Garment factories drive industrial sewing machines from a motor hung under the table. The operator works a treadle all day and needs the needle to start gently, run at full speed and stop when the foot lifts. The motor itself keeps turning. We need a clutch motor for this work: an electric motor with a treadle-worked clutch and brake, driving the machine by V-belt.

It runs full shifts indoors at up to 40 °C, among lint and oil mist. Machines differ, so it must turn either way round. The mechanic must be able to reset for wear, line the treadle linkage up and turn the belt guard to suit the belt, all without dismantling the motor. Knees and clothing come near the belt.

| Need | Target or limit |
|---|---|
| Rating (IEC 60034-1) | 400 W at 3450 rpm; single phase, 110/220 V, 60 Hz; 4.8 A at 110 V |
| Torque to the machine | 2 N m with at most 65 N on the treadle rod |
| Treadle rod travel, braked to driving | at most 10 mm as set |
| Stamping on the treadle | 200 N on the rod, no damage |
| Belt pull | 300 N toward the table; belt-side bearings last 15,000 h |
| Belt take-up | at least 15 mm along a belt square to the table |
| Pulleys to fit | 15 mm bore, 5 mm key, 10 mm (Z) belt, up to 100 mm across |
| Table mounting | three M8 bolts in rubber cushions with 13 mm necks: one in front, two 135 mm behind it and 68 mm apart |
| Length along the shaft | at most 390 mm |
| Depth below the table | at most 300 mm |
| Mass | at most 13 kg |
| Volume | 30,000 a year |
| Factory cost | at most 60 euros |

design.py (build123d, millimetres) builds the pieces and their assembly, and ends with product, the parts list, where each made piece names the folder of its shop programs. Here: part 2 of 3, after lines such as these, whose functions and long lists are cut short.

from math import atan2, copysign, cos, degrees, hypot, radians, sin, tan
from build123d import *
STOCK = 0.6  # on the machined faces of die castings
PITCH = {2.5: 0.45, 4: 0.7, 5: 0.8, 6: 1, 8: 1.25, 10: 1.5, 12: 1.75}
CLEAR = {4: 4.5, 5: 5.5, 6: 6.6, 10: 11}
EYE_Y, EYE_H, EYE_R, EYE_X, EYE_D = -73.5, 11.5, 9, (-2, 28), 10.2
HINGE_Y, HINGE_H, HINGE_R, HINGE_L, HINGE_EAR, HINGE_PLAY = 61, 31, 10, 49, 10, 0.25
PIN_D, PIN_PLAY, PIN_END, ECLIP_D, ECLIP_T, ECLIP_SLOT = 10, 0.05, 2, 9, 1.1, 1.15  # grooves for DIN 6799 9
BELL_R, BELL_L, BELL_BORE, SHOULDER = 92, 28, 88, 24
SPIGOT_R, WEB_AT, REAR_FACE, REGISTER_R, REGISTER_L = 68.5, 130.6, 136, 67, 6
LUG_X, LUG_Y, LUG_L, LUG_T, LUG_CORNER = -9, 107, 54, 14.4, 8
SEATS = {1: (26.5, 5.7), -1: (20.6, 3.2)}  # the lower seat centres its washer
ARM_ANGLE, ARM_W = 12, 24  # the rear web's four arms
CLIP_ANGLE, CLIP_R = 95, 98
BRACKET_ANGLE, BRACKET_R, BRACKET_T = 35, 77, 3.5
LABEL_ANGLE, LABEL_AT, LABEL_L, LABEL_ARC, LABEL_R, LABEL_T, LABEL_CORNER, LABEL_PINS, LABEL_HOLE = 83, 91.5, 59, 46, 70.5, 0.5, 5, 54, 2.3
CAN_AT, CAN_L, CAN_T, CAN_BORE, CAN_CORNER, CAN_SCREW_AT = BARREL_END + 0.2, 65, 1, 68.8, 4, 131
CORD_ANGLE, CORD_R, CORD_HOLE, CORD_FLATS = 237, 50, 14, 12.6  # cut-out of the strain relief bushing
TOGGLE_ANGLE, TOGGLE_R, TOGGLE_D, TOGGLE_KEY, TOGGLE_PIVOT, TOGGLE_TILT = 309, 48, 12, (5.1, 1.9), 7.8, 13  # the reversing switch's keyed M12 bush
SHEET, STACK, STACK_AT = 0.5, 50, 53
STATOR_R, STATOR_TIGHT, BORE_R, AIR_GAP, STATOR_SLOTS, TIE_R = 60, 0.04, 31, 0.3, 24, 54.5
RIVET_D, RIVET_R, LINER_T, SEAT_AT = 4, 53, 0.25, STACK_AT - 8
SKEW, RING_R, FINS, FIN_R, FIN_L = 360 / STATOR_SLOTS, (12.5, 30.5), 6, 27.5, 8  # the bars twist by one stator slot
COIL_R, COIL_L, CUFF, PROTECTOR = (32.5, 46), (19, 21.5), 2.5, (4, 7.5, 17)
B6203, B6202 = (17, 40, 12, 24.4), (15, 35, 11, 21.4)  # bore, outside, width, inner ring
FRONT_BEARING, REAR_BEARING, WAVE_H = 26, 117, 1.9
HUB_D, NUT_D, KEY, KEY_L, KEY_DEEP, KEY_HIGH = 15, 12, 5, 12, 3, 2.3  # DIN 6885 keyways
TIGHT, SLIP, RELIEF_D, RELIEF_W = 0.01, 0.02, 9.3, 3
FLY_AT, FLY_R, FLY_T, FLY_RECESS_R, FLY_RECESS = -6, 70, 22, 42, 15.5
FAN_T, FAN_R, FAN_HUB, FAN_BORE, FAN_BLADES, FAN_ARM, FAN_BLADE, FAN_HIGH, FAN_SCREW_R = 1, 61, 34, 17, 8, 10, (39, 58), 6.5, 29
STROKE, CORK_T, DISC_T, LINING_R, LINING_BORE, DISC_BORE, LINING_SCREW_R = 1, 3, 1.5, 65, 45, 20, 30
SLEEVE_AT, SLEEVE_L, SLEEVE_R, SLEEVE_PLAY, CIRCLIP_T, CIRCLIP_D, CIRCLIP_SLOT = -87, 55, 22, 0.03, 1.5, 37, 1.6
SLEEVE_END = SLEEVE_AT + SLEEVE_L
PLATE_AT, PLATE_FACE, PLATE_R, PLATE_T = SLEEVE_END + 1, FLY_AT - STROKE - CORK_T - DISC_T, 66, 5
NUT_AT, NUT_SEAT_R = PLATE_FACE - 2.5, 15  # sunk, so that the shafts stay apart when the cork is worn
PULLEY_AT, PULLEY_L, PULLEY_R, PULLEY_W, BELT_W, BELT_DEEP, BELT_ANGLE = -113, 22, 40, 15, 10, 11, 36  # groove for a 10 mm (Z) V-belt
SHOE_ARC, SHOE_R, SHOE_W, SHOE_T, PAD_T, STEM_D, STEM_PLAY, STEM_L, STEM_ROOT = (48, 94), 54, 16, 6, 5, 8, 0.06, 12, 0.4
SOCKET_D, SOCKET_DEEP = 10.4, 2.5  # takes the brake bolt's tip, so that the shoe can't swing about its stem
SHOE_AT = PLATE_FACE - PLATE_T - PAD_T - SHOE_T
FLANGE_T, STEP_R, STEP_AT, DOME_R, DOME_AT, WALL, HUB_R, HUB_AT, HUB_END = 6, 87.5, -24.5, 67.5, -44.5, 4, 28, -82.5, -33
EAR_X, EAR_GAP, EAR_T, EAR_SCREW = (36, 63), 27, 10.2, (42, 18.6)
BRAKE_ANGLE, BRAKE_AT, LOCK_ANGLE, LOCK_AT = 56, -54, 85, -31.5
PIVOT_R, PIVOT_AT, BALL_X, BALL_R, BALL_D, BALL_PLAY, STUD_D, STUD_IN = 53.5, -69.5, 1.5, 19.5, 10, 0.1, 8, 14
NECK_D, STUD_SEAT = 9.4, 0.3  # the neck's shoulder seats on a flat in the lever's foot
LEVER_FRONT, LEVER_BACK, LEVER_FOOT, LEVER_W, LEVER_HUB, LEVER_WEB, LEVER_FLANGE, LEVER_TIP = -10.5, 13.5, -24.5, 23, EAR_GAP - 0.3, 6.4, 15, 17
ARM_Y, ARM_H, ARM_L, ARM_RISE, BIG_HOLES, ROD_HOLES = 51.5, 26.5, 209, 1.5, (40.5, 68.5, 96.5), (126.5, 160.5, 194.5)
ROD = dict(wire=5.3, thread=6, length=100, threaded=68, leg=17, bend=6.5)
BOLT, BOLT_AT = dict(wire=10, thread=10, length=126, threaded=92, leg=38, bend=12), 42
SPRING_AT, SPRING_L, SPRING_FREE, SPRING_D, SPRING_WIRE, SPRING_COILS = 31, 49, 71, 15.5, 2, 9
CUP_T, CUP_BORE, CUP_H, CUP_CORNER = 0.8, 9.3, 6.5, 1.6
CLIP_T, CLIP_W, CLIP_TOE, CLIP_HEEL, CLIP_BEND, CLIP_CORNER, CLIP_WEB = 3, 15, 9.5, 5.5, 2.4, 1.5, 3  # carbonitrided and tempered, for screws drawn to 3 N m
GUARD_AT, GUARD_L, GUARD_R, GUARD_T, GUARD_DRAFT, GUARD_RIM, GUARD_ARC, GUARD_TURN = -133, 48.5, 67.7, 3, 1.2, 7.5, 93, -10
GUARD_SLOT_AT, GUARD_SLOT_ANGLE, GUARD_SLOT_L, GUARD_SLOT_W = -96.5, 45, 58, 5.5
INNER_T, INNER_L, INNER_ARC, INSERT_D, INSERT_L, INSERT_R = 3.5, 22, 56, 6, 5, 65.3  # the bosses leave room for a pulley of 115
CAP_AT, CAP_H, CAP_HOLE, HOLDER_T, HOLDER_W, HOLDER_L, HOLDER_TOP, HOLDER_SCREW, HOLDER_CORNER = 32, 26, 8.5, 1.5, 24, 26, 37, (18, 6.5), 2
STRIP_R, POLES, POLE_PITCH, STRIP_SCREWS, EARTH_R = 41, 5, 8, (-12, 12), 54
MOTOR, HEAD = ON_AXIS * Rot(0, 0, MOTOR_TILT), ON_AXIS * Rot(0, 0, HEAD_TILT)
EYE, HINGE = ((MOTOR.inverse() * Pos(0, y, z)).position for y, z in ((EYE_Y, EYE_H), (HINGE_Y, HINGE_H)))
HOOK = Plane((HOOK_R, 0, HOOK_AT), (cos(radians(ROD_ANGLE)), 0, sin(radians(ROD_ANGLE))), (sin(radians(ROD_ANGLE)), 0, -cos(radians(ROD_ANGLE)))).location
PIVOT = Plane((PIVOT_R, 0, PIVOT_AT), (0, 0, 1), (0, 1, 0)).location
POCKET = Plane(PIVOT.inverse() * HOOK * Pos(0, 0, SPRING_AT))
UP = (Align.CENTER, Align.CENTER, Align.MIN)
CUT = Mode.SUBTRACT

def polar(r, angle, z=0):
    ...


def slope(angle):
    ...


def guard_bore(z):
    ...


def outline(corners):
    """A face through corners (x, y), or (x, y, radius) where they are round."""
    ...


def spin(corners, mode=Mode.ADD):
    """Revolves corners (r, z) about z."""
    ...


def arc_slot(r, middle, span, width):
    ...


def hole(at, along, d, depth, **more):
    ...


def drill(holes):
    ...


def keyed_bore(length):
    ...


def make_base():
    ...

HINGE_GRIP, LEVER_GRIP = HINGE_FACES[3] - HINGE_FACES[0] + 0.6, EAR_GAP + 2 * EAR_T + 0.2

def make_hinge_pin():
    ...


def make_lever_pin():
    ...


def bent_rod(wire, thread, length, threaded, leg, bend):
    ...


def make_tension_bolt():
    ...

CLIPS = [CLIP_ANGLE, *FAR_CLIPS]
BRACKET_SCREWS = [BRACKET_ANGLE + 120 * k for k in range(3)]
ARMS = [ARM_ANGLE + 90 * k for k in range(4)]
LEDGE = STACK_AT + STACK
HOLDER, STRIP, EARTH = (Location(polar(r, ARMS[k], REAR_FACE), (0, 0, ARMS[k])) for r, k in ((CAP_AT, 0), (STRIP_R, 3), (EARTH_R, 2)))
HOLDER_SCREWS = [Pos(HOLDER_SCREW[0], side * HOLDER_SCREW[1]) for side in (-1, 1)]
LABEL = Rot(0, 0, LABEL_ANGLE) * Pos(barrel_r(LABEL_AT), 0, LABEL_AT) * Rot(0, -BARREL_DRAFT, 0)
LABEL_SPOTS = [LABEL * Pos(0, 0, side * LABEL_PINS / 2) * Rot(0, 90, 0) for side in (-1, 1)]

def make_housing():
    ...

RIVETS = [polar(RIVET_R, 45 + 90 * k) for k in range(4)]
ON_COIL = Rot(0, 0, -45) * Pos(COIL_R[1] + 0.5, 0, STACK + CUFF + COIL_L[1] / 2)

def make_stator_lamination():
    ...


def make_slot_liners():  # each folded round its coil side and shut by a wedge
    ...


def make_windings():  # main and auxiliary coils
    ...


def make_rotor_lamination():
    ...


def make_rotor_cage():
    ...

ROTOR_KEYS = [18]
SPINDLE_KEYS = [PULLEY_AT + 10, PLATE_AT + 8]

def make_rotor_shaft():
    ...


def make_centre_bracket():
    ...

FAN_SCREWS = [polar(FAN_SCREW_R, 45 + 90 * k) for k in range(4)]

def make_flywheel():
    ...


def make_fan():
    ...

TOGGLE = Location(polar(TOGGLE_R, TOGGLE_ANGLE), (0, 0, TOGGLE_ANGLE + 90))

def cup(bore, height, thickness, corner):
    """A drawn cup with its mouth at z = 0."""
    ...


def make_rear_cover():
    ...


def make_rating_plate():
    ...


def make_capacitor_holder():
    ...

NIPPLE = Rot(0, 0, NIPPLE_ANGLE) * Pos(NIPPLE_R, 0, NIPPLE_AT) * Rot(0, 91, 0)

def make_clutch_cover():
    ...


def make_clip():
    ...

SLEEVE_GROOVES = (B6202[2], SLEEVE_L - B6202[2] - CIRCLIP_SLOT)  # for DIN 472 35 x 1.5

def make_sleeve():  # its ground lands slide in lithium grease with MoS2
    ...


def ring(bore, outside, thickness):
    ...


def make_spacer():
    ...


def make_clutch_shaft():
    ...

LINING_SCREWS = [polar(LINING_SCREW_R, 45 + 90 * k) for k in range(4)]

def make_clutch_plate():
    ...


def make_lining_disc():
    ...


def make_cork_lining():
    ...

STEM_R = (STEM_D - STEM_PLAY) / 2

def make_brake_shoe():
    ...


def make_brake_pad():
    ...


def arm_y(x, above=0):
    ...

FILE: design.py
def pocket_core(way):
    """Toward -x the spring's pocket, toward +x the slot in which the rod slides as the ball is lifted into the sleeve."""
    y, high, wide, start, length = (35.5, 24.5, 17.4, 8, 60) if way < 0 else (33.5, 28, 7.6, -5, 240)
    with BuildPart() as core:
        with BuildSketch(Plane((start, y, 0), (0, 1, 0), (way, 0, 0))):
            SlotOverall(high, wide)
        extrude(amount=length, taper=-1.5)
        split(bisect_by=POCKET, keep=Keep.TOP if way < 0 else Keep.BOTTOM)
        if way > 0:  # lightens the hub
            with BuildSketch(Plane((-6, 10.5, 0), (0, 1, 0), (1, 0, 0))):
                SlotOverall(7, 5)
            extrude(amount=21, taper=-2)
            with Locations((LEVER_BACK + 1, 20, 0)):
                Box(length, 32, 16, align=(Align.MIN, Align.CENTER, Align.CENTER))
    return core.part


STUD_SPOT = Vector(BALL_X, LEVER_FOOT + STUD_SEAT)


def stud_core():
    with BuildPart() as core:
        spin([(0, -STUD_IN - 1), (3.1, -STUD_IN - 1), (3.55, 0), (NECK_D / 2 + 0.8, 0), (NECK_D / 2 + 1.5, 25), (0, 25)])
    return Location(STUD_SPOT, (90, 0, 0)) * core.part


LEVER_HOLES = [hole((0, 0, LEVER_HUB / 2), (0, 0, -1), PIN_D - 0.2, LEVER_HUB + 3, ream=PIN_D), hole(STUD_SPOT, (0, 1, 0), STUD_D - 0.2, STUD_IN + 1.5, ream=STUD_D),
               *[hole((x, arm_y(x, ARM_H / 2), LEVER_WEB / 2 + 0.2), (0, 0, -1), CLEAR[6], LEVER_WEB + 2) for x in ROD_HOLES]]  # for an M6 or 1/4 inch treadle rod


def lever_casting():
    """The origin is the pivot; the long arm runs along x."""
    plan = outline([(LEVER_FRONT, -5, 8), (BALL_X - LEVER_TIP / 2, LEVER_FOOT, 2), (BALL_X + LEVER_TIP / 2, LEVER_FOOT, 2), (10.7, -5, 8), (LEVER_BACK, 7, 8), (LEVER_BACK, ARM_Y, 3),
                    (ARM_L, arm_y(ARM_L), 2), (ARM_L - 1, arm_y(ARM_L, ARM_H), 2), (LEVER_FRONT, arm_y(LEVER_FRONT, ARM_H), 30)])
    with BuildPart() as lever:
        with BuildSketch(Plane.YZ.offset(-20)):
            add(outline([(LEVER_FOOT - 1, 0), (LEVER_FOOT - 1, LEVER_TIP / 2), (-7.5, LEVER_TIP / 2, 5), (-2, LEVER_W / 2, 5), (33, LEVER_W / 2), (33, 0)]))
            mirror(about=Plane.XZ)
            with Locations((38, 0)):
                Circle(13)
        extrude(amount=LEVER_BACK + 20.5)
        extrude(plan, 14, both=True, taper=2, mode=Mode.INTERSECT)
        with BuildPart() as arm:
            with BuildSketch(Plane.XZ.offset(-42)):
                add(outline([(-20, 0), (220, 0), (220, LEVER_WEB / 2), (115, LEVER_WEB / 2, 200), (15, LEVER_FLANGE / 2, 200), (-20, LEVER_FLANGE / 2)]))
                mirror(about=Plane.XZ)
            extrude(amount=-48)
            extrude(plan, 14, both=True, taper=2, mode=Mode.INTERSECT)
            flanks = arm.faces().filter_by(lambda face: abs(face.normal_at().Z) > 0.9)
            fillet(flanks.edges().filter_by(Axis.Y, reverse=True).filter_by_position(Axis.Y, 43, 99), 1)
        for way in (1, -1):
            with BuildPart(mode=CUT) as recesses:
                with BuildSketch(Plane.XY.offset(way * 9)) as panel:
                    add(outline([(-7.5, 0), (130, 0), (130, arm_y(130, ARM_H - 3)), (-7.5, arm_y(-7.5, ARM_H - 3), 27)]))
                    add(outline([(-9, arm_y(-9, 3)), (131, arm_y(131, 3)), (131, 99), (-9, 99)]), mode=Mode.INTERSECT)
                    fillet(panel.vertices().filter_by_position(Axis.Y, 0, ARM_Y + ARM_H - 2), 3)
                extrude(amount=way * (LEVER_WEB / 2 + 0.2 - 9), taper=12)
                with BuildSketch(Plane.XY.offset(way * 12)):
                    with Locations((BALL_X, 16.8)):
                        RectangleRounded(18, 16, 3)
                extrude(amount=-way * 6, taper=10)
                fillet(recesses.faces().filter_by(Plane.XY).filter_by_position(Axis.Z, -7, 7).edges(), 1)
            with BuildSketch(Plane.XY.offset(way * 4)):
                with Locations([(x, arm_y(x, ARM_H / 2)) for x in BIG_HOLES]):
                    SlotOverall(17, 13.5, rotation=ARM_RISE)
                with Locations([(x, arm_y(x, ARM_H / 2)) for x in ROD_HOLES]):
                    Circle(CLEAR[6] / 2 - 0.3)
            extrude(amount=-way * 4, taper=5, mode=CUT)
            with Locations(Plane((0, 0, 0), z_dir=(0, 0, way))):
                Cone(8, 7.6, LEVER_HUB / 2, align=UP)
                Cone(4.1, 4.6, LEVER_HUB / 2, align=UP, mode=CUT)
        add([pocket_core(-1), pocket_core(1), stud_core()], mode=CUT)
    return lever.part


def make_lever():
    with BuildPart() as lever:
        add(lever_casting())
        drill(LEVER_HOLES)
    return lever.part


NECK_L = PIVOT_R - BALL_R + STUD_SPOT.Y
STUD_L = NECK_L + STUD_IN
STUD_SHANK = [(NECK_D / 2, NECK_L), ((STUD_D + 2 * TIGHT) / 2, NECK_L), ((STUD_D + 2 * TIGHT) / 2, STUD_L - 1), (STUD_D / 2 - 0.4, STUD_L), (0, STUD_L)]


def make_ball_stud():  # the origin is the ball's centre
    with BuildPart() as stud:
        spin([(0, 0), (NECK_D / 2, 0), *STUD_SHANK])
        Sphere((BALL_D - BALL_PLAY) / 2)
    return stud.part


def make_spring_rod():
    return bent_rod(**ROD)


def make_spring():
    return ring(SPRING_D - 2 * SPRING_WIRE, SPRING_D, SPRING_L)


def make_spring_cup():
    with BuildPart() as seat:
        cup(CUP_BORE, CUP_H, CUP_T, CUP_CORNER)
        Hole(CLEAR[6] / 2)
    return seat.part


def belt_groove(less=0):
    top, floor = BELT_W / 2 - less, BELT_W / 2 - less - BELT_DEEP * slope(BELT_ANGLE / 2)
    return [(PULLEY_R, PULLEY_W / 2 - top), (PULLEY_R - BELT_DEEP + less, PULLEY_W / 2 - floor), (PULLEY_R - BELT_DEEP + less, PULLEY_W / 2 + floor), (PULLEY_R, PULLEY_W / 2 + top)]


def pulley_casting():
    with BuildPart() as pulley:
        spin([(6.9, -STOCK), (13.5, -STOCK, 1), (14, 5.5, 1.5), (25, 5.5, 1.5), (27.5, 0, 1), (PULLEY_R, 0), *belt_groove(0.5), (PULLEY_R, PULLEY_W), (27.5, PULLEY_W, 1), (25, 9.5, 1.5),
              (14, 9.5, 1.5), (13.3, PULLEY_L + STOCK, 1), (6.9, PULLEY_L + STOCK), (6.4, 7.5)])
        with BuildSketch(Plane.XY.offset(9.5)):
            for k in range(4):
                arc_slot(19.8, 45 + 90 * k, 36, 7)
        extrude(amount=-4, taper=4, mode=CUT)
    return pulley.part


def make_pulley():
    with BuildPart() as pulley:
        add(pulley_casting())
        spin(belt_groove(), CUT)
        Cylinder(PULLEY_R + 1, PULLEY_L, align=UP, mode=Mode.INTERSECT)
        keyed_bore(PULLEY_L)
    return pulley.part


GUARD_SCREWS = [Rot(0, 0, side * GUARD_SLOT_ANGLE) * Pos(INSERT_R, 0, GUARD_SLOT_AT) * Rot(0, 90, 0) for side in (-1, 1)]


def guard_pilot(side):
    with BuildPart() as core:
        with Locations(Rot(0, 0, side * GUARD_SLOT_ANGLE) * Pos(INSERT_R - INSERT_L - 1, 0, GUARD_SLOT_AT) * Rot(0, 90, 0)):
            Cylinder(INSERT_D / 2, 60, align=UP)
    return core.part


def make_inner_guard():
    back, tip = HUB_AT - INNER_T, HUB_AT - INNER_L
    with BuildPart() as guard:
        spin([(HUB_R + 2, HUB_AT), (guard_bore(HUB_AT), HUB_AT), (guard_bore(tip), tip), (guard_bore(tip) - 2, tip), (guard_bore(back) - 2.9, back, 1.5), (HUB_R + 2.1, back)])
        with BuildSketch(Plane.XY.offset(HUB_AT)):
            Polygon((0, 0), polar(140, -INNER_ARC), polar(140, INNER_ARC), align=None)
        extrude(amount=-INNER_L, taper=1, mode=Mode.INTERSECT)
        for side in (-1, 1):  # bosses for the inserts of the outer guard's screws
            with BuildSketch(Plane.XY.offset(back)):
                with PolarLocations(INSERT_R - INSERT_L - 0.1, 1, side * GUARD_SLOT_ANGLE):
                    RectangleRounded(INSERT_L - 0.3, 2 * INSERT_D + 0.4, 1, align=(Align.MIN, Align.CENTER))
            extrude(amount=GUARD_SLOT_AT - INSERT_D - back, taper=0.6)
            with Locations((EAR_SCREW[0], side * EAR_SCREW[1], HUB_AT)):
                Cylinder(CLEAR[5] / 2, 2 * INNER_T, mode=CUT)
        add([guard_pilot(-1), guard_pilot(1)], mode=CUT)
    return guard.part


def guard_gap():
    """Where the outer guard's wall is left open for the belt."""
    with BuildPart() as gap:
        with BuildSketch(Plane.XY.offset(GUARD_AT + GUARD_L + 30)):
            Polygon((4, 0), polar(160, GUARD_ARC - 1), (-160, 160), (-160, -160), polar(160, 1 - GUARD_ARC), align=None)
        extrude(amount=GUARD_RIM - GUARD_L - 30, taper=3)
        fillet(gap.faces().sort_by(Axis.Z)[0].edges(), 2)
    return gap.part

def guard_slot(side):
    with BuildPart() as slot:
        with BuildSketch(Plane(polar(58, side * GUARD_SLOT_ANGLE, GUARD_SLOT_AT), polar(1, side * GUARD_SLOT_ANGLE + 90), polar(1, side * GUARD_SLOT_ANGLE))):
            SlotOverall(GUARD_SLOT_L, GUARD_SLOT_W)
        extrude(amount=80)
    return slot.part


def make_outer_guard():
    rim, inside = GUARD_AT + GUARD_L, GUARD_AT + GUARD_T
    with BuildPart() as guard:
        spin([(0, GUARD_AT - 3), (24.5, GUARD_AT - 3, 1.5), (26, GUARD_AT, 1), (GUARD_R, GUARD_AT, 4), (guard_bore(rim) + GUARD_T, rim), (guard_bore(rim), rim),
              (guard_bore(inside), inside, 1.2), (23.8, inside, 2), (22.3, inside - 3, 1), (0, inside - 3)])
        add([guard_gap(), guard_slot(-1), guard_slot(1)], mode=CUT)
    return guard.part


# ---- Bought parts

def cross_head(d, height):
    spin([(0, 0), (d / 2, 0), (d / 2, 0.5 * height), (0.42 * d, 0.82 * height, height / 2), (0.27 * d, height, height / 2), (0, height)])
    with Locations((0, 0, height)), PolarLocations(0, 2, 20, 180):
        Box(0.52 * d, 0.13 * d, height, mode=CUT)


def shank(d, length, tip=0.6, point=None):
    spin([(0, 0), (d / 2, 0), (d / 2, tip - length), (point or d / 2 - tip, -length), (0, -length)])


def pan_screw(d, length):
    with BuildPart() as screw:
        cross_head(*{2.5: (5, 2.1), 4: (8, 3.1), 5: (9.5, 3.7)}[d])
        shank(d, length, 0.12 * d)
    return screw.part


def hexagon(flats, height):
    r, edge = flats / 2, 0.062 * flats
    with BuildPart() as head:
        with BuildSketch():
            RegularPolygon(r, 6, major_radius=False)
        extrude(amount=height)
        spin([(0, 0), (r, 0), (1.16 * r, edge), (1.16 * r, height - edge), (r, height), (0, height)], Mode.INTERSECT)
    return head.part


def nut(d, flats, height):
    with BuildPart() as part:
        add(hexagon(flats, height))
        Hole(d / 2)
    return part.part


def hex_bolt(d, length, flats, height):
    with BuildPart() as bolt:
        add(hexagon(flats, height))
        shank(d, length)
    return bolt.part


def lock_washer(bore, outside, thickness):
    with BuildPart() as washer:
        add(ring(bore, outside, thickness))
        with Locations(Location((outside / 2, 0, thickness / 2), (30, 0, 0))):
            Box(outside / 2 + 1, 0.4, 4 * thickness, mode=CUT)
    return washer.part


def e_clip():
    with BuildPart() as clip:
        with BuildSketch():
            Circle(9.25)
            Circle(ECLIP_D / 2, mode=CUT)
            Polygon((2, -3.8), (10, -4), (10, 4), (2, 3.8), align=None, mode=CUT)
            for angle in (-115, 115):
                with PolarLocations(4.5, 1, angle):
                    RectangleRounded(3, 5, 0.5, mode=CUT)
        extrude(amount=ECLIP_T)
    return clip.part


def circlip():
    with BuildPart() as clip:
        with BuildSketch():
            with Locations((-5.9, -14.5), (5.9, -14.5)):
                Circle(2.6)
            add(Face(Wire.make_circle(CIRCLIP_D / 2), [Pos(0, -0.7) * Wire.make_circle(15.8)]))
            Rectangle(6.8, CIRCLIP_D, align=(Align.CENTER, Align.MAX), mode=CUT)
            with Locations((-5.9, -14.8), (5.9, -14.8)):
                Circle(1.25, mode=CUT)
        extrude(amount=CIRCLIP_T)
    return clip.part


def wave_washer():
    rise = (WAVE_H - 0.5) / 2
    rims = [Edge.make_spline([polar(r, a, rise + rise * cos(radians(3 * a))) for a in range(0, 360, 10)], periodic=True) for r in (16.6, 19.8)]
    with BuildPart() as washer:
        extrude(Face.make_surface_from_curves(*rims), 0.5, dir=(0, 0, 1))
    return washer.part


def key():
    with BuildPart() as part:
        with BuildSketch():
            SlotOverall(KEY_L, KEY)
        extrude(amount=KEY)
        chamfer(part.edges().filter_by(Axis.Z, reverse=True), 0.3)
    return part.part


def wing_nut():
    with BuildPart() as part:
        extrude(Plane.XZ * outline([(3.3, 0.7), (8, 1.1), (12, 6, 2.5), (12, 12, 2.5), (6.5, 12, 2.5), (4.5, 4.3), (3.3, 4.3)]), 1.25, both=True)
        mirror(about=Plane.YZ)
        Cone(5.5, 4.5, 4.5, align=UP)
        Hole(3)
    return part.part


def rivet():
    with BuildPart() as pin:
        spin([(0, 0), (1.75, 0), (1.4, 1.2, 1), (0, 1.2)])
        shank(2, 4, 0.6, 0.8)
    return pin.part


def stack_rivet():
    with BuildPart() as pin:
        Cylinder(RIVET_D / 2, STACK, align=(Align.CENTER, Align.CENTER, Align.MAX))
        for z, way in ((0, 1), (-STACK, -1)):
            spin([(0, z), (3.5, z), (2.9, z + way * 2.4, 2.4), (0, z + way * 2.4)])
    return pin.part


def grease_nipple():
    with BuildPart() as nipple:
        with BuildSketch():
            RegularPolygon(3.5, 6, major_radius=False, rotation=30)
        extrude(amount=3)
        shank(6, 5.5)
        spin([(0, 3), (3, 3), (2.45, 4.4), (2.45, 5.8), (3.25, 6.8), (3.25, 7.9), (1.6, 10.5), (0, 10.5)])
        with Locations((0, 0, -5.5)):
            Cylinder(1.25, 8.5, align=UP, mode=CUT)
        with Locations((0, 0, 10.5)):
            Cylinder(1, 1, mode=CUT)
        with Locations((0, 0, 9.6)):
            Sphere(0.9)
    return nipple.part


def heat_insert():
    with BuildPart() as insert:
        Cylinder(INSERT_D / 2, INSERT_L, align=(Align.CENTER, Align.CENTER, Align.MAX))
        Hole(2.5)
    return insert.part


def protector():
    with BuildPart() as case:
        Box(*PROTECTOR)
        fillet(case.edges().filter_by(Axis.Z), 1)
    return case.part


TOGGLE_TAGS = [(x, y) for y in (-5.25, 5.25) for x in (-9.5, 0, 9.5)]


def toggle_bush():
    with BuildPart() as bush:
        Cylinder(TOGGLE_D / 2, 12, align=UP)
        chamfer(bush.edges().group_by(Axis.Z)[-1], 0.8)
        with Locations((TOGGLE_KEY[0], 0)):
            Box(2, TOGGLE_KEY[1], 12, align=(Align.MIN, Align.CENTER, Align.MIN), mode=CUT)
        with Locations((0, 0, 3)):
            Cylinder(0.36 * TOGGLE_D + 0.05, 12, align=UP, mode=CUT)
        Box(29, 19, 0.6, align=(Align.CENTER, Align.CENTER, Align.MAX))
    return bush.part


def toggle_case():
    with BuildPart() as case:
        with Locations((0, 0, -20)):
            Box(28.6, 18.6, 19.4, align=UP)
        chamfer(case.edges().group_by(Axis.Z)[0], 1.2)
    return case.part


def toggle_lever():
    with BuildPart() as lever:
        with Locations(Location((0, 0, TOGGLE_PIVOT), (0, -TOGGLE_TILT, 0))):
            Sphere(0.36 * TOGGLE_D)
            Cone(0.17 * TOGGLE_D, 3, 18.7, align=UP)
            with Locations((0, 0, 18.7)):
                Sphere(3)
    return lever.part


def toggle_tags():
    with BuildPart() as tags:
        with Locations([(x, y, -24) for x, y in TOGGLE_TAGS]):
            Box(0.8, 6.3, 8)
    return tags.part


def capacitor():
    with BuildPart() as case:
        spin([(0, 0), (20, 0, 1), (20, 70, 1), (18, 70), (18, 68), (0, 68)])
        shank(8, 10)
    return case.part


def capacitor_tags():
    with BuildPart() as tags:
        with GridLocations(16, 1, 2, 1), Locations((0, 0, 68)):
            Box(6.3, 7.8, 11, align=UP)
            with Locations((0, 0, 0.8)):
                Box(6.3, 6.2, 11, align=UP, mode=CUT)
    return tags.part


def strip_housing():
    with BuildPart() as strip:
        Box(POLES * POLE_PITCH - 3, 5.1, 2.5, align=UP)
        with GridLocations(POLE_PITCH, 1, POLES, 1):
            Box(7, 16.5, 6.4, align=UP)
            with GridLocations(1, 8.4, 1, 2):
                Cylinder(3.05, 13, align=UP)
            with Locations(Location((0, 0, 3.4), (90, 0, 0))):
                Cylinder(2.23, 17, mode=CUT)
            with GridLocations(1, 8.4, 1, 2), Locations((0, 0, 3.4)):
                Cylinder(1.75, 13, align=UP, mode=CUT)
                with Locations((0, 0, 2.2)):
                    Cylinder(2.25, 13, align=UP, mode=CUT)
        with GridLocations(POLE_PITCH, 1, POLES - 1, 1):
            Hole(1.35)
    return strip.part


def strip_tubes():
    with BuildPart() as tubes:
        with GridLocations(POLE_PITCH, 1, POLES, 1), Locations(Location((0, 0, 3.4), (90, 0, 0))):
            Cylinder(2.2, 12.5)
            Cylinder(1.4, 12.5, mode=CUT)
        with GridLocations(POLE_PITCH, 8.4, POLES, 2), Locations((0, 0, 3.4)):
            Cylinder(1.28, 13, align=UP, mode=CUT)
    return tubes.part


def strip_clamps():
    with BuildPart() as screws:
        with GridLocations(POLE_PITCH, 8.4, POLES, 2), Locations((0, 0, 4.8)):
            Cylinder(1.25, 6.7, align=UP)
            with Locations((0, 0, 6.7)):
                Cylinder(2, 1.75, align=(Align.CENTER, Align.CENTER, Align.MAX))
                Box(5, 0.8, 1.8, mode=CUT)
    return screws.part


def earth_lug():
    with BuildPart() as lug:
        with BuildSketch():
            SlotCenterPoint((2, 0), (0, 0), 8)
            Circle(2.15, mode=CUT)
        extrude(amount=1.6)
        with Locations(Location((10.5, 0, 2.1), (0, 90, 0))):
            Cylinder(2.1, 7)
            Cylinder(1.3, 7, mode=CUT)
    return lug.part


def cord_grip():
    with BuildPart() as grip:
        spin([(4, -10.8), (6.1, -10.8), (7.5, -CAN_T - 0.1), (6.9, -CAN_T - 0.1), (6.9, 0), (4, 0)])
        Box(20, CORD_FLATS - 0.2, 30, mode=Mode.INTERSECT)
        spin([(4, 0), (8.5, 0), (8.5, 7.2, 0.8), (4, 7.2)])
        Box(20, 15, 30, mode=Mode.INTERSECT)
    return grip.part


def switch_box():
    with BuildPart() as box:
        Box(86, 50, 38, align=UP)
        fillet(box.edges().filter_by(Plane.XY, reverse=True) + box.faces().sort_by(Axis.Z)[-1].edges(), 4)
        with BuildSketch():
            SlotOverall(110, 14)
            with GridLocations(98, 1, 2, 1):
                Circle(2.5, mode=CUT)
        extrude(amount=3)
        with BuildSketch(Plane.XY.offset(38)):
            with GridLocations(28, 1, 2, 1):
                RectangleRounded(20, 16, 3)
        extrude(amount=6)
    return box.part


def plug():
    with BuildPart() as body:
        with BuildSketch():
            RectangleRounded(26, 27, 7.8)
        extrude(amount=26)
        with Locations((0, 0, 26)):
            Cone(6.4, 5, 20, align=UP)
        with Locations((-6.35, 5.2, -8.75), (6.35, 5.2, -8.75)):
            Box(1.5, 6.35, 17.5)
        with Locations((0, -6.7, -10.3)):
            Cylinder(2.4, 20.6)
    return body.part


if __name__ == "__main__":
    BACK = Rot(180, 0, 0)  # turns a screw, nut or washer toward the pulley
    SHEETS = round(STACK / SHEET)

    def at(frame, z, r=0, angle=0):
        return frame * Location(polar(r, angle, z), (0, 0, angle))

    def keyed(frame, z):
        return frame * Pos(HUB_D / 2 - KEY_DEEP, 0, z) * Rot(0, 90, 0)

    def radial(frame, z, r, angle):
        return at(frame, z, r, angle) * Rot(0, 90, 0)

    stator, rod, lever = MOTOR * Rot(0, 0, ARM_ANGLE), HEAD * HOOK, HEAD * PIVOT
    bolt = MOTOR * Plane(EYE + (0, 0, BOLT_AT), (0, -1, 0), (1, 0, 0)).location
    lug_top, lug_bottom = (bolt * Pos(0, 0, LUG_X - EYE.X + side * SEATS[side][1]) for side in (1, -1))
    hinge = Pos(HINGE_L / 2, HINGE_Y, HINGE_H) * Rot(0, 90, 0)
    clips = [at(MOTOR, -FLANGE_T, CLIP_R, a) * BACK for a in CLIPS]
    bracket_seats = [at(MOTOR, SHOULDER - BRACKET_T, BRACKET_R, a) * BACK for a in BRACKET_SCREWS]
    stator_seats = [at(MOTOR, STACK_AT, TIE_R, a) * BACK for a in ARMS]
    lining_seats = [at(HEAD, PLATE_FACE + DISC_T) * Pos(spot) for spot in LINING_SCREWS]
    guard_seats = [HEAD * Pos(EAR_SCREW[0], side * EAR_SCREW[1], HUB_AT - INNER_T) * BACK for side in (-1, 1)]
    fan_seats = [at(MOTOR, FLY_AT + FLY_T + FAN_T) * Pos(spot) for spot in FAN_SCREWS]
    holder_seats = [MOTOR * HOLDER * spot * Pos(0, 0, HOLDER_T) for spot in HOLDER_SCREWS]
    can_seats = [radial(MOTOR, CAN_SCREW_AT, CAN_BORE + CAN_T, a) for a in ARMS[1::2]]
    hub_seats = [at(MOTOR, FLY_AT + FLY_RECESS) * BACK, at(HEAD, NUT_AT), at(HEAD, PULLEY_AT) * BACK]
    can = MOTOR * HOLDER * Pos(0, 0, CAP_H) * Rot(0, -90, 0) * Rot(0, 0, 90)
    poles = [MOTOR * STRIP * place for place in GridLocations(POLE_PITCH, 1, POLES, 1)]
    grip = MOTOR * Pos(polar(CORD_R, CORD_ANGLE, CAN_AT + CAN_L))
    lug, toggle = MOTOR * EARTH * Location((0, 0, 0.5), (0, 0, 100)), at(MOTOR, CAN_AT + CAN_L - CAN_T) * TOGGLE
    switch, mains = Pos(130, 150, 0), Pos(160, 205, 13.5) * Rot(0, -90, 0) * Rot(0, 0, 90)
    stator_sheet, rotor_sheet, clip, m5x12, m4x8, parallel_key, e_ring = make_stator_lamination(), make_rotor_lamination(), make_clip(), pan_screw(5, 12), pan_screw(4, 8), key(), e_clip()
    lock5, lock12, washer5, washer10 = lock_washer(5.6, 9.2, 1.2), ring(12.2, 21.1, 2.5), ring(5.3, 10, 1), ring(10.5, 20, 2)
    nut10, thin12, lock4, serrated4 = nut(10, 16, 8.4), nut(12, 18, 6), lock_washer(4.6, 7.6, 0.9), ring(4.3, 8, 0.5)
    rotor_bearings, clutch_bearings = (FRONT_BEARING, REAR_BEARING), (SLEEVE_AT, SLEEVE_END - B6202[2])

    assembly = Compound(children=[
        Location() * make_base(),  # Base-1
        hinge * make_hinge_pin(),  # Hinge pin-1
        *[hinge * turn * Pos(0, 0, HINGE_GRIP / 2) * e_ring for turn in (Location(), BACK)],  # Hinge clip
        bolt * make_tension_bolt(),  # Tension bolt-1
        *[seat * washer10 for seat in (lug_top, lug_bottom * BACK)],  # Tension washer
        lug_top * Pos(0, 0, 2) * ring(10.2, 18.1, 2.2),  # Tension lock washer-1
        *[seat * Rot(0, 0, 10) * nut10 for seat in (lug_top * Pos(0, 0, 4.2), lug_bottom * BACK * Pos(0, 0, 2))],  # Tension nut
        MOTOR * make_housing(),  # Housing-1
        *[at(stator, STACK_AT + k * SHEET) * stator_sheet for k in range(SHEETS)],  # Stator lamination
        *[at(stator, LEDGE) * Pos(spot) * stack_rivet() for spot in RIVETS],  # Stack rivet
        at(stator, STACK_AT) * make_slot_liners(),  # Slot liners-1
        at(stator, STACK_AT) * make_windings(),  # Stator windings-1
        at(stator, STACK_AT) * ON_COIL * protector(),  # Thermal protector-1
        *[seat * lock5 for seat in stator_seats],  # Stator lock washer
        *[seat * Pos(0, 0, 1.2) * pan_screw(5, 60) for seat in stator_seats],  # Stator screw
        *[at(MOTOR, STACK_AT + k * SHEET, 0, SKEW * (k + 0.5) / SHEETS) * rotor_sheet for k in range(SHEETS)],  # Rotor lamination
        at(MOTOR, STACK_AT) * make_rotor_cage(),  # Rotor cage-1
        MOTOR * make_rotor_shaft(),  # Rotor shaft-1
        *[at(MOTOR, z) * ring(B6203[0], B6203[3], B6203[2]) for z in rotor_bearings],  # Rotor bearing inner
        *[at(MOTOR, z) * ring(B6203[3] + 0.5, B6203[1], B6203[2]) for z in rotor_bearings],  # Rotor bearing outer
        at(MOTOR, FRONT_BEARING - WAVE_H) * wave_washer(),  # Wave washer-1
        at(MOTOR, SHOULDER, 0, BRACKET_ANGLE) * make_centre_bracket(),  # Centre bracket-1
        *[seat * lock5 for seat in bracket_seats],  # Bracket lock washer
        *[seat * Pos(0, 0, 1.2) * m5x12 for seat in bracket_seats],  # Bracket screw
        *[place * parallel_key for place in (keyed(MOTOR, *ROTOR_KEYS), *[keyed(HEAD, z) for z in SPINDLE_KEYS])],  # Key
        at(MOTOR, FLY_AT) * make_flywheel(),  # Flywheel-1
        at(MOTOR, FLY_AT + FLY_T) * make_fan(),  # Fan-1
        *[seat * lock4 for seat in fan_seats],  # Fan lock washer
        *[seat * Pos(0, 0, 0.9) * m4x8 for seat in fan_seats],  # Fan screw
        *[seat * lock12 for seat in hub_seats],  # Hub lock washer
        *[seat * Pos(0, 0, 2.5) * thin12 for seat in hub_seats[:2]],  # Hub nut
        hub_seats[2] * Pos(0, 0, 2.5) * nut(12, 18, 10.8),  # Pulley nut-1
        HEAD * make_clutch_cover(),  # Clutch cover-1
        HEAD * NIPPLE * grease_nipple(),  # Grease nipple-1
        *[place * clip for place in clips],  # Clip
        *[place * Pos(0, 0, CLIP_T) * washer5 for place in clips],  # Clip washer
        *[place * Pos(0, 0, CLIP_T + 1) * lock5 for place in clips],  # Clip lock washer
        *[place * Pos(0, 0, CLIP_T + 2.2) * pan_screw(5, 20) for place in clips],  # Clip screw
        at(HEAD, SLEEVE_AT) * make_sleeve(),  # Sleeve-1
        *[at(HEAD, SLEEVE_AT + z) * circlip() for z in (SLEEVE_GROOVES[0], SLEEVE_GROOVES[1] + CIRCLIP_SLOT - CIRCLIP_T)],  # Circlip
        *[at(HEAD, z) * ring(B6202[0], B6202[3], B6202[2]) for z in clutch_bearings],  # Clutch bearing inner
        *[at(HEAD, z) * ring(B6202[3] + 0.5, B6202[1], B6202[2]) for z in clutch_bearings],  # Clutch bearing outer
        at(HEAD, SLEEVE_AT + B6202[2]) * make_spacer(),  # Spacer-1
        HEAD * make_clutch_shaft(),  # Clutch shaft-1
        at(HEAD, SLEEVE_END) * ring(15.1, 21, 1),  # Shim-1
        at(HEAD, PLATE_AT) * make_clutch_plate(),  # Clutch plate-1
        at(HEAD, PLATE_FACE) * make_lining_disc(),  # Lining disc-1
        at(HEAD, PLATE_FACE + DISC_T) * make_cork_lining(),  # Cork lining-1
        *[seat * lock5 for seat in lining_seats],  # Lining lock washer
        *[seat * Pos(0, 0, 1.2) * m5x12 for seat in lining_seats],  # Lining screw
        at(HEAD, SHOE_AT) * make_brake_shoe(),  # Brake shoe-1
        at(HEAD, SHOE_AT + SHOE_T) * make_brake_pad(),  # Brake pad-1
        at(HEAD, SHOE_AT + SOCKET_DEEP - 45, SHOE_R, BRAKE_ANGLE) * BACK * hex_bolt(10, 45, 16, 6.4),  # Brake bolt-1
        at(HEAD, BRAKE_AT, SHOE_R, BRAKE_ANGLE) * BACK * nut10,  # Brake nut-1
        radial(HEAD, LOCK_AT, SHOE_R + STEM_R + 25, LOCK_ANGLE) * pan_screw(4, 25),  # Locking screw-1
        lever * make_lever(),  # Lever-1
        radial(HEAD, PIVOT_AT + BALL_X, BALL_R, 0) * make_ball_stud(),  # Ball stud-1
        lever * make_lever_pin(),  # Lever pin-1

        *[lever * turn * Pos(0, 0, LEVER_GRIP / 2) * e_ring for turn in (Location(), BACK)],  # Lever clip
        rod * make_spring_rod(),  # Spring rod-1
        at(rod, SPRING_AT) * make_spring(),  # Spring-1
        at(rod, SPRING_AT + SPRING_L + CUP_T - CUP_H) * make_spring_cup(),  # Spring cup-1
        at(rod, SPRING_AT + SPRING_L + CUP_T, 0, -25) * wing_nut(),  # Wing nut-1
        at(HEAD, PULLEY_AT) * make_pulley(),  # Pulley-1
        HEAD * make_inner_guard(),  # Inner guard-1
        *[seat * washer5 for seat in guard_seats],  # Inner guard washer
        *[seat * Pos(0, 0, 1) * lock5 for seat in guard_seats],  # Inner guard lock washer
        *[seat * Pos(0, 0, 2.2) * m5x12 for seat in guard_seats],  # Inner guard screw
        at(HEAD, 0, 0, GUARD_TURN) * make_outer_guard(),  # Outer guard-1
        *[HEAD * place * heat_insert() for place in GUARD_SCREWS],  # Guard insert
        *[HEAD * place * Pos(0, 0, guard_bore(GUARD_SLOT_AT + 3) + GUARD_T - INSERT_R) * pan_screw(5, 8) for place in GUARD_SCREWS],  # Outer guard screw
        MOTOR * HOLDER * make_capacitor_holder(),  # Capacitor holder-1
        *[seat * lock4 for seat in holder_seats],  # Holder lock washer
        *[seat * Pos(0, 0, 0.9) * m4x8 for seat in holder_seats],  # Holder screw
        can * capacitor(),  # Capacitor-1
        can * capacitor_tags(),  # Capacitor terminals-1
        can * BACK * Pos(0, 0, HOLDER_T) * ring(8.4, 15, 0.8),  # Capacitor washer-1
        can * BACK * Pos(0, 0, HOLDER_T + 0.8) * nut(8, 13, 6.8),  # Capacitor nut-1
        MOTOR * STRIP * strip_housing(),  # Terminal strip-1
        MOTOR * STRIP * strip_tubes(),  # Terminal tubes-1
        MOTOR * STRIP * strip_clamps(),  # Terminal screws-1
        *[MOTOR * STRIP * Pos(x, 0, 6.4) * pan_screw(2.5, 12) for x in STRIP_SCREWS],  # Strip screw
        MOTOR * EARTH * serrated4,  # Earth washer-1
        lug * earth_lug(),  # Earth lug-1
        lug * Pos(0, 0, 1.6) * lock4,  # Earth lock washer-1
        lug * Pos(0, 0, 2.5) * pan_screw(4, 10),  # Earth screw-1
        at(MOTOR, CAN_AT) * make_rear_cover(),  # Rear cover-1
        *[seat * serrated4 for seat in can_seats],  # Rear cover washer
        *[seat * Pos(0, 0, 0.5) * m4x8 for seat in can_seats],  # Rear cover screw
        toggle * toggle_bush(),  # Reversing switch-1
        toggle * toggle_case(),  # Reversing switch case-1
        toggle * toggle_tags(),  # Reversing switch terminals-1
        toggle * toggle_lever(),  # Reversing switch lever-1
        toggle * Pos(0, 0, CAN_T) * nut(TOGGLE_D, 14, 2),  # Switch nut-1
        grip * cord_grip(),  # Cord grip-1
        MOTOR * LABEL * make_rating_plate(),  # Rating plate-1
        *[MOTOR * spot * Pos(0, 0, LABEL_T) * rivet() for spot in LABEL_SPOTS],  # Plate rivet
        switch * switch_box(),  # Switch box-1
        mains * plug(),  # Mains plug-1
    ])

    PAINT, BEIGE, YELLOW = "#6c705f paint", "#bcbcae plastic", "brass"  # YELLOW is yellow-passivated zinc on steel
    PLATED, DPDT = {"material": "zinc steel", "finish": YELLOW}, "toggle switch M12, on-on, DPDT, 10 A 250 V"

    def made(name, material, finish):
        return {name: {"folder": name.lower().replace(" ", "_"), "material": material, "finish": finish}}

    def bought(what, *names, **more):
        return {name: {"bought": what, **more} for name in names}

    def thread(male, d, pitch, start, end):
        return {"male": male, "d": d, "pitch": pitch, "from": [0, 0, start], "to": [0, 0, end]}

    def clamp_threads(male, top):
        return [{"male": male, "d": 2.5, "pitch": PITCH[2.5], "from": [p.position.X, p.position.Y, 4.8], "to": [p.position.X, p.position.Y, top]} for p in GridLocations(POLE_PITCH, 8.4, POLES, 2)]

    def copies(name, count):
        return [f"{name}-{k}" for k in range(1, count + 1)]

    def where(place, *point):
        return [round(v, 3) for v in (place * Pos(*(point or (0, 0, 0)))).position]

    def way(place, *direction):
        return [round(v, 5) for v in (place * Pos(*(direction or (0, 0, 1)))).position - place.position]

    def put(names, side=None, travel=40, **more):
        return {"put": [names] if isinstance(names, str) else names, **({"from": side, "travel": travel} if side else {}), **more}

    def wire(d, finish, *stops):
        return {"d": d, "finish": finish, "through": [[body, where(place, *point), way(place, *direction)] for body, place, point, direction in stops]}

    FRONT, REAR = [-1, 0, 0], [1, 0, 0]
    supply_side, motor_side = ([("motor", pole, (0, 6 * side, 3.4), (0, -side, 0)) for pole in poles] for side in (-1, 1))
    cord_end, window = ("motor", grip, (0, 0, -10), (0, 0, -1)), MOTOR * Rot(0, 0, ARMS[3] + 45)
    tags = [("motor", toggle, (x, y, -27), (0, 0, 1)) for x, y in TOGGLE_TAGS]
    reverser = ["Reversing switch-1", "Reversing switch case-1", "Reversing switch terminals-1", "Reversing switch lever-1"]

    def lead(r, across, start=LEDGE + CUFF + COIL_L[1] - 1):
        return [("motor", window, (r, across, z), (0, 0, 1)) for z in (start, REAR_FACE)]

    BALL_ARM, GUARD_SWING = PIVOT_R - BALL_R, 22.5
    PULL = round(degrees(STROKE / BALL_ARM), 2)
    stator_sheets, rotor_sheets = copies("Stator lamination", SHEETS), copies("Rotor lamination", SHEETS)

    product = {
        "name": "Clutch motor for an industrial sewing machine, 400 W",
        "yearly": 30000,
        "pieces": {
            **made("Base", "cast iron", "#4c5044 paint"), **made("Housing", "aluminium A380", PAINT), **made("Clutch cover", "aluminium A380", PAINT),
            **made("Lever", "aluminium A380", PAINT), **made("Rear cover", "steel DC01", PAINT), **made("Outer guard", "ABS", BEIGE), **made("Inner guard", "ABS", BEIGE),
            **made("Hinge pin", "cold-heading steel C10C", YELLOW), **made("Lever pin", "cold-heading steel C10C", YELLOW), **made("Tension bolt", "mild steel S235", YELLOW),
            **made("Spring rod", "mild steel S235", YELLOW), **made("Spring", "spring steel", YELLOW), **made("Spring cup", "steel DC01", YELLOW), **made("Clip", "structural steel S355", YELLOW),
            # A phosphate coat insulates the sheets
            **made("Stator lamination", "electrical steel M400-50A", "steel"), **made("Rotor lamination", "electrical steel M400-50A", "steel"),
            **made("Rotor cage", "aluminium A380", "aluminium"),
            **made("Rotor shaft", "steel C45", "steel"), **made("Clutch shaft", "steel C45", "steel"), **made("Centre bracket", "aluminium A380", "aluminium"),
            **made("Flywheel", "cast iron", "cast iron"), **made("Clutch plate", "aluminium A380", "aluminium"), **made("Fan", "galvanised steel DX51D", "zinc steel"),
            **made("Sleeve", "steel C45", "steel"), **made("Spacer", "mild steel S235", "steel"), **made("Lining disc", "steel DC01", "steel"), **made("Cork lining", "cork", "cork"),
            **made("Brake shoe", "aluminium A380", "aluminium"), **made("Brake pad", "cork", "cork"), **made("Ball stud", "case-hardening steel 16MnCr5", "steel"),
            **made("Pulley", "aluminium A380", "aluminium"), **made("Rating plate", "aluminium 1050-H14", "aluminium"), **made("Capacitor holder", "galvanised steel DX51D", "zinc steel"),
            **bought("BEARING 6203", "Rotor bearing inner", "Rotor bearing outer"), **bought("BEARING 6202", "Clutch bearing inner", "Clutch bearing outer"),  # sealed, clearance C3
            **bought("DIN6799 9", "Hinge clip", "Lever clip", finish="blackened steel"), **bought("ISO7089 M10", "Tension washer", **PLATED),
            **bought("ISO7089 M5", "Clip washer", "Inner guard washer", **PLATED), **bought("ISO4032 M10", "Tension nut", "Brake nut", **PLATED),
            **bought("ISO4035 M12", "Hub nut"), **bought("ISO4032 M12", "Pulley nut"), **bought("ISO4032 M8", "Capacitor nut"), **bought("ISO4017 M10x45", "Brake bolt", **PLATED),
            **bought("ISO7045 M5x60", "Stator screw"), **bought("ISO7045 M5x20", "Clip screw", **PLATED), **bought("ISO7045 M4x25", "Locking screw", **PLATED),
            **bought("ISO7045 M5x12", "Bracket screw", "Lining screw", "Inner guard screw"), **bought("ISO7045 M2.5x12", "Strip screw"),
            **bought("ISO7045 M4x8", "Fan screw", "Holder screw", "Rear cover screw"), **bought("ISO7045 M4x10", "Earth screw"),
            **bought("ISO7045 M5x8", "Outer guard screw"), **bought("INSERT M5x5", "Guard insert"), **bought("RIVET 4x50", "Stack rivet"),
            **bought("grease nipple M6, DIN 71412 A, straight", "Grease nipple", material="zinc steel", finish="zinc steel", grams=3.1, threads=[thread(True, 6, 1, -5.5, 0)]),
            **bought("spring lock washer M4, DIN 127 B, 4.1 x 7.6 x 0.9", "Earth lock washer", "Fan lock washer", "Holder lock washer", material="zinc steel", finish="zinc steel"),
            **bought("serrated lock washer M4, DIN 6798 A, 4.3 x 8 x 0.5", "Rear cover washer", "Earth washer", material="zinc steel", finish="zinc steel"),  # bites through paint and oxide
            **bought("serrated lock washer M8, DIN 6798 A, 8.4 x 15 x 0.8", "Capacitor washer", material="zinc steel", finish="zinc steel"),
            **bought("spring lock washer M5, DIN 127 B, 5.1 x 9.2 x 1.2", "Stator lock washer", "Bracket lock washer", "Lining lock washer", "Clip lock washer", "Inner guard lock washer", **PLATED),
            **bought("spring lock washer M10, DIN 127 B, 10.2 x 18.1 x 2.2", "Tension lock washer", **PLATED),
            **bought("spring lock washer M12, DIN 127 B, 12.2 x 21.1 x 2.5", "Hub lock washer", material="zinc steel", finish="zinc steel"),
            **bought("wave spring washer, 39.6 x 33.2 x 0.5, 3 high when free, 70 N", "Wave washer", material="spring steel", finish="bright steel", flexible=True),
            **bought("parallel key DIN6885 A 5 x 5 x 12, steel C45", "Key", material="steel C45", finish="bright steel"),
            **bought("bore circlip DIN 472 35 x 1.5, groove 37 x 1.6", "Circlip", material="spring steel", finish="blackened spring steel", flexible=True),
            **bought("shim ring 15 x 21 x 1, steel, DIN 988", "Shim", material="steel", finish="steel"),
            **bought("pressed wing nut M6, span 24, steel", "Wing nut", material="mild steel", finish=YELLOW, threads=[thread(False, 6, 1, 0, 4.5)]),
            **bought("grooved pin 2 x 4, round head, steel, ISO 8746", "Plate rivet", material="mild steel", finish="zinc steel"),
            # Only wire and film are bought: the maker lines the slots, winds, parts the phases with the same film, laces and varnishes
            **bought("enamelled copper wire 0.7 and 0.5 mm, class F, as a main winding in two halves and an auxiliary winding, 110/220 V, 400 W", "Stator windings", material="copper", finish="copper", grams=760),
            **bought("polyester insulating film DMD 0.25 mm, class F, as 24 slot liners with wedges", "Slot liners", material="PET", finish="white plastic", grams=16),
            **bought("thermal protector 17AM, 130 C, opens when hot, 250 V 10 A, sleeved, with leads", "Thermal protector", material="steel", finish="white plastic", grams=3),
            **bought(DPDT, "Reversing switch", material="brass", finish="nickel plated", grams=10, threads=[thread(True, TOGGLE_D, 1, 0.5, 12)]),
            **bought(DPDT, "Reversing switch case", material="thermoset plastic", finish="black plastic", grams=13),
            **bought(DPDT, "Reversing switch terminals", material="brass", finish="tinned", grams=2.4), **bought(DPDT, "Reversing switch lever", material="brass", finish="chrome", grams=5.5),
            **bought("thin panel nut M12x1, hexagon 14, 2 thick, brass", "Switch nut", material="brass", finish="nickel plated", grams=1, threads=[thread(False, TOGGLE_D, 1, 0, 2)]),
            **bought("motor run capacitor 14 uF 450 V, 40 x 70, tags, M8 stud", "Capacitor", material="pp filled with film and resin", finish="white plastic", grams=101, threads=[thread(True, 8, 1.25, -10, 0)]),
            **bought("motor run capacitor 14 uF 450 V, 40 x 70, tags, M8 stud", "Capacitor terminals", material="tinned brass", finish="tinned", grams=3),
            **bought("terminal strip, 5 poles, 2.5 mm2, 450 V, 24 A", "Terminal strip", material="pa6", finish="white plastic", grams=4.4),
            **bought("terminal strip, 5 poles, 2.5 mm2, 450 V, 24 A", "Terminal tubes", material="brass", finish="brass", grams=4.8, threads=clamp_threads(False, 5.419)),
            **bought("terminal strip, 5 poles, 2.5 mm2, 450 V, 24 A", "Terminal screws", material="zinc steel", finish="zinc steel", grams=1.9, threads=clamp_threads(True, 9.75)),
            **bought("bare ring terminal 2.5 mm2, M4", "Earth lug", material="copper, tinned", finish="tin", grams=1.2),
            **bought("strain relief bushing, hole 14 x 12.6, round cord 8", "Cord grip", material="pa6", finish="black plastic", grams=2),
            **bought("push-button motor switch 250 V 10 A, two poles, with overload cut-out, in its box", "Switch box", material="ABS", finish=BEIGE, grams=150),
            **bought("moulded mains plug with earth pin, 125 V 10 A, on a three-core cord", "Mains plug", material="pvc", finish="black plastic", grams=27),
        },
        "bodies": {
            "base": ["Base-1", "Hinge pin-1", *copies("Hinge clip", 2), "Switch box-1", "Mains plug-1"],  # this pin and the lever's are free to turn in their ears
            "bolt": ["Tension bolt-1"],
            "outer nut": ["Tension nut-1", *copies("Tension washer", 2), "Tension lock washer-1"],  # the washers lie loose on the lug and only follow the nut
            "inner nut": ["Tension nut-2"],
            "motor": ["Housing-1", *stator_sheets, *copies("Stack rivet", 4), "Slot liners-1", "Stator windings-1", "Thermal protector-1",
                      *copies("Stator lock washer", 4), *copies("Stator screw", 4), *copies("Rotor bearing outer", 2), "Wave washer-1",
                      "Centre bracket-1", "Capacitor holder-1", "Capacitor-1", "Capacitor terminals-1", "Capacitor washer-1", "Capacitor nut-1", "Terminal strip-1", "Terminal tubes-1", "Terminal screws-1",
                      "Earth washer-1", "Earth lug-1", "Earth lock washer-1", "Earth screw-1", "Rear cover-1", *reverser[:3], "Switch nut-1", "Cord grip-1", "Rating plate-1",
                      *[c for name in ("Bracket lock washer", "Bracket screw", "Clip", "Clip washer", "Clip lock washer", "Clip screw") for c in copies(name, 3)],
                      *[c for name in ("Holder lock washer", "Holder screw", "Strip screw", "Rear cover washer", "Rear cover screw", "Plate rivet") for c in copies(name, 2)]],
            # With its nut and the locking screw slack, the brake bolt moves the shoe 0.5 back or 4 forward to set the stroke and take up wear; it is listed as set
            "head": ["Clutch cover-1", "Grease nipple-1", "Brake shoe-1", "Brake pad-1", "Brake bolt-1", "Brake nut-1", "Locking screw-1", "Lever pin-1", "Spring rod-1", "Spring-1", "Inner guard-1",
                     *[c for name in ("Lever clip", "Inner guard washer", "Inner guard lock washer", "Inner guard screw", "Guard insert", "Outer guard screw") for c in copies(name, 2)]],
            "guard": ["Outer guard-1"],
            "reverser": reverser[3:],
            "wing nut": ["Wing nut-1", "Spring cup-1"],
            "rotor": ["Rotor shaft-1", *rotor_sheets, "Rotor cage-1", *copies("Rotor bearing inner", 2), "Key-1", "Flywheel-1", "Fan-1",
                      *copies("Fan lock washer", 4), *copies("Fan screw", 4), "Hub lock washer-1", "Hub nut-1"],
            "lever": ["Lever-1", "Ball stud-1"],
            "sleeve": ["Sleeve-1", *copies("Circlip", 2), *copies("Clutch bearing outer", 2)],
            "spindle": ["Clutch shaft-1", *copies("Clutch bearing inner", 2), "Spacer-1", "Shim-1", "Key-2", "Key-3", "Clutch plate-1", "Lining disc-1", "Cork lining-1",
                        *copies("Lining lock washer", 4), *copies("Lining screw", 4), "Hub lock washer-2", "Hub lock washer-3", "Hub nut-2", "Pulley-1", "Pulley nut-1"],
        },
        "joins": [
            *[[sheet, "Rotor cage-1", "overmould"] for sheet in rotor_sheets], *[[sheet, "Rotor shaft-1", "press"] for sheet in rotor_sheets],
            *[[f"Rotor bearing inner-{k}", "Rotor shaft-1", "press"] for k in (1, 2)], *[[f"Clutch bearing inner-{k}", "Clutch shaft-1", "press"] for k in (1, 2)],
            *[[f"Clutch bearing outer-{k}", "Sleeve-1", "press"] for k in (1, 2)], *[[f"Plate rivet-{k}", "Housing-1", "press"] for k in (1, 2)],
            *[[sheet, "Housing-1", "press"] for sheet in stator_sheets], *[[insert, "Inner guard-1", "press"] for insert in copies("Guard insert", 2)],
            ["Slot liners-1", stator_sheets[0], "glue"], ["Thermal protector-1", "Stator windings-1", "glue"],  # by the winding's varnish
            ["Ball stud-1", "Lever-1", "press"], ["Cork lining-1", "Lining disc-1", "glue"], ["Brake pad-1", "Brake shoe-1", "glue"],
            ["Cord grip-1", "Rear cover-1", "snap"], ["Stator windings-1", stator_sheets[0], "linked"],  # wound through the whole stack
            ["Spring rod-1", "Clutch cover-1", "linked"],  # a hook, kept in its lug by the lever's slot; it swings half a degree with the lever
        ],
        "joints": [
            {"name": "bolt swing", "type": "hinge", "on": "base", "moves": "bolt", "at": [sum(EYE_X) / 2, EYE_Y, EYE_H], "axis": REAR},
            # The nuts go some turns further inward, where the washers tilt on the lug, and right off the bolt
            {"name": "lock nut", "type": "screw", "on": "bolt", "moves": "inner nut", "at": where(lug_bottom), "axis": way(bolt), "pitch": PITCH[10], "range": [-1800, 7200], "after": {"tension": 7200}},
            {"name": "tension", "type": "screw", "on": "bolt", "moves": "outer nut", "at": where(lug_top), "axis": way(bolt), "pitch": PITCH[10], "range": [-1440, 7200], "after": {"lock nut": -1800}},
            {"name": "tilt", "type": "hinge", "on": "base", "moves": "motor", "at": where(hinge), "axis": REAR},
            {"name": "rotor", "type": "hinge", "on": "motor", "moves": "rotor", "at": where(MOTOR, 0, 0, STACK_AT), "axis": REAR},
            {"name": "reverse", "type": "hinge", "on": "motor", "moves": "reverser", "at": where(toggle, 0, 0, TOGGLE_PIVOT), "axis": way(toggle, 0, 1, 0), "range": [0, 2 * TOGGLE_TILT]},
            # The head turns with its clips slack, until the lever nears a clip's boss or the tension bolt; the guard turns to the ends of its slots
            {"name": "head turn", "type": "hinge", "on": "motor", "moves": "head", "at": where(HEAD), "axis": REAR, "range": [-40, 60], "holds_by": ["Clip-1", "Clutch cover-1"]},
            {"name": "guard turn", "type": "hinge", "on": "head", "moves": "guard", "at": where(HEAD, 0, 0, GUARD_SLOT_AT), "axis": REAR,
             "range": [-GUARD_SWING - GUARD_TURN, GUARD_SWING - GUARD_TURN], "holds_by": ["Outer guard screw-1", "Outer guard-1"]},
            # The range gives 60 to 200 N, 160 as set; the nut also winds further in, where the spring takes a set, and right off
            {"name": "preload", "type": "screw", "on": "head", "moves": "wing nut", "at": where(rod, 0, 0, SPRING_AT + SPRING_L), "axis": way(rod), "pitch": PITCH[6], "range": [-1800, 5040]},
            {"name": "treadle", "type": "hinge", "on": "head", "moves": "lever", "at": where(lever), "axis": way(lever), "range": [0, PULL]},  # as set, with new cork; 2 of wear trebles it
            {"name": "clutch", "type": "slide", "on": "head", "moves": "sleeve", "at": where(HEAD, 0, 0, PIVOT_AT), "axis": REAR},
            {"name": "pulley", "type": "hinge", "on": "sleeve", "moves": "spindle", "at": where(HEAD, 0, 0, PIVOT_AT), "axis": REAR, "after": {"treadle": PULL}},
        ],
        "loops": [
            {"between": ["motor", "outer nut"], "type": "ball", "at": where(MOTOR, LUG_X, EYE.Y, BOLT_AT)},  # the lug clamped between the nuts
            {"between": ["sleeve", "lever"], "type": "slot", "at": where(HEAD, BALL_R, 0, PIVOT_AT + BALL_X), "axis": way(lever), "along": way(HEAD, 1, 0, 0)},
        ],
        "stops": [{"joint": "treadle", "at": 0, "between": ["Clutch plate-1", "Brake pad-1"]}, {"joint": "treadle", "at": PULL, "between": ["Cork lining-1", "Flywheel-1"]}],
        "springs": [{"copy": "Spring-1", "from": ["lever", where(rod, 0, 0, SPRING_AT)], "to": ["wing nut", where(rod, 0, 0, SPRING_AT + SPRING_L)]}],
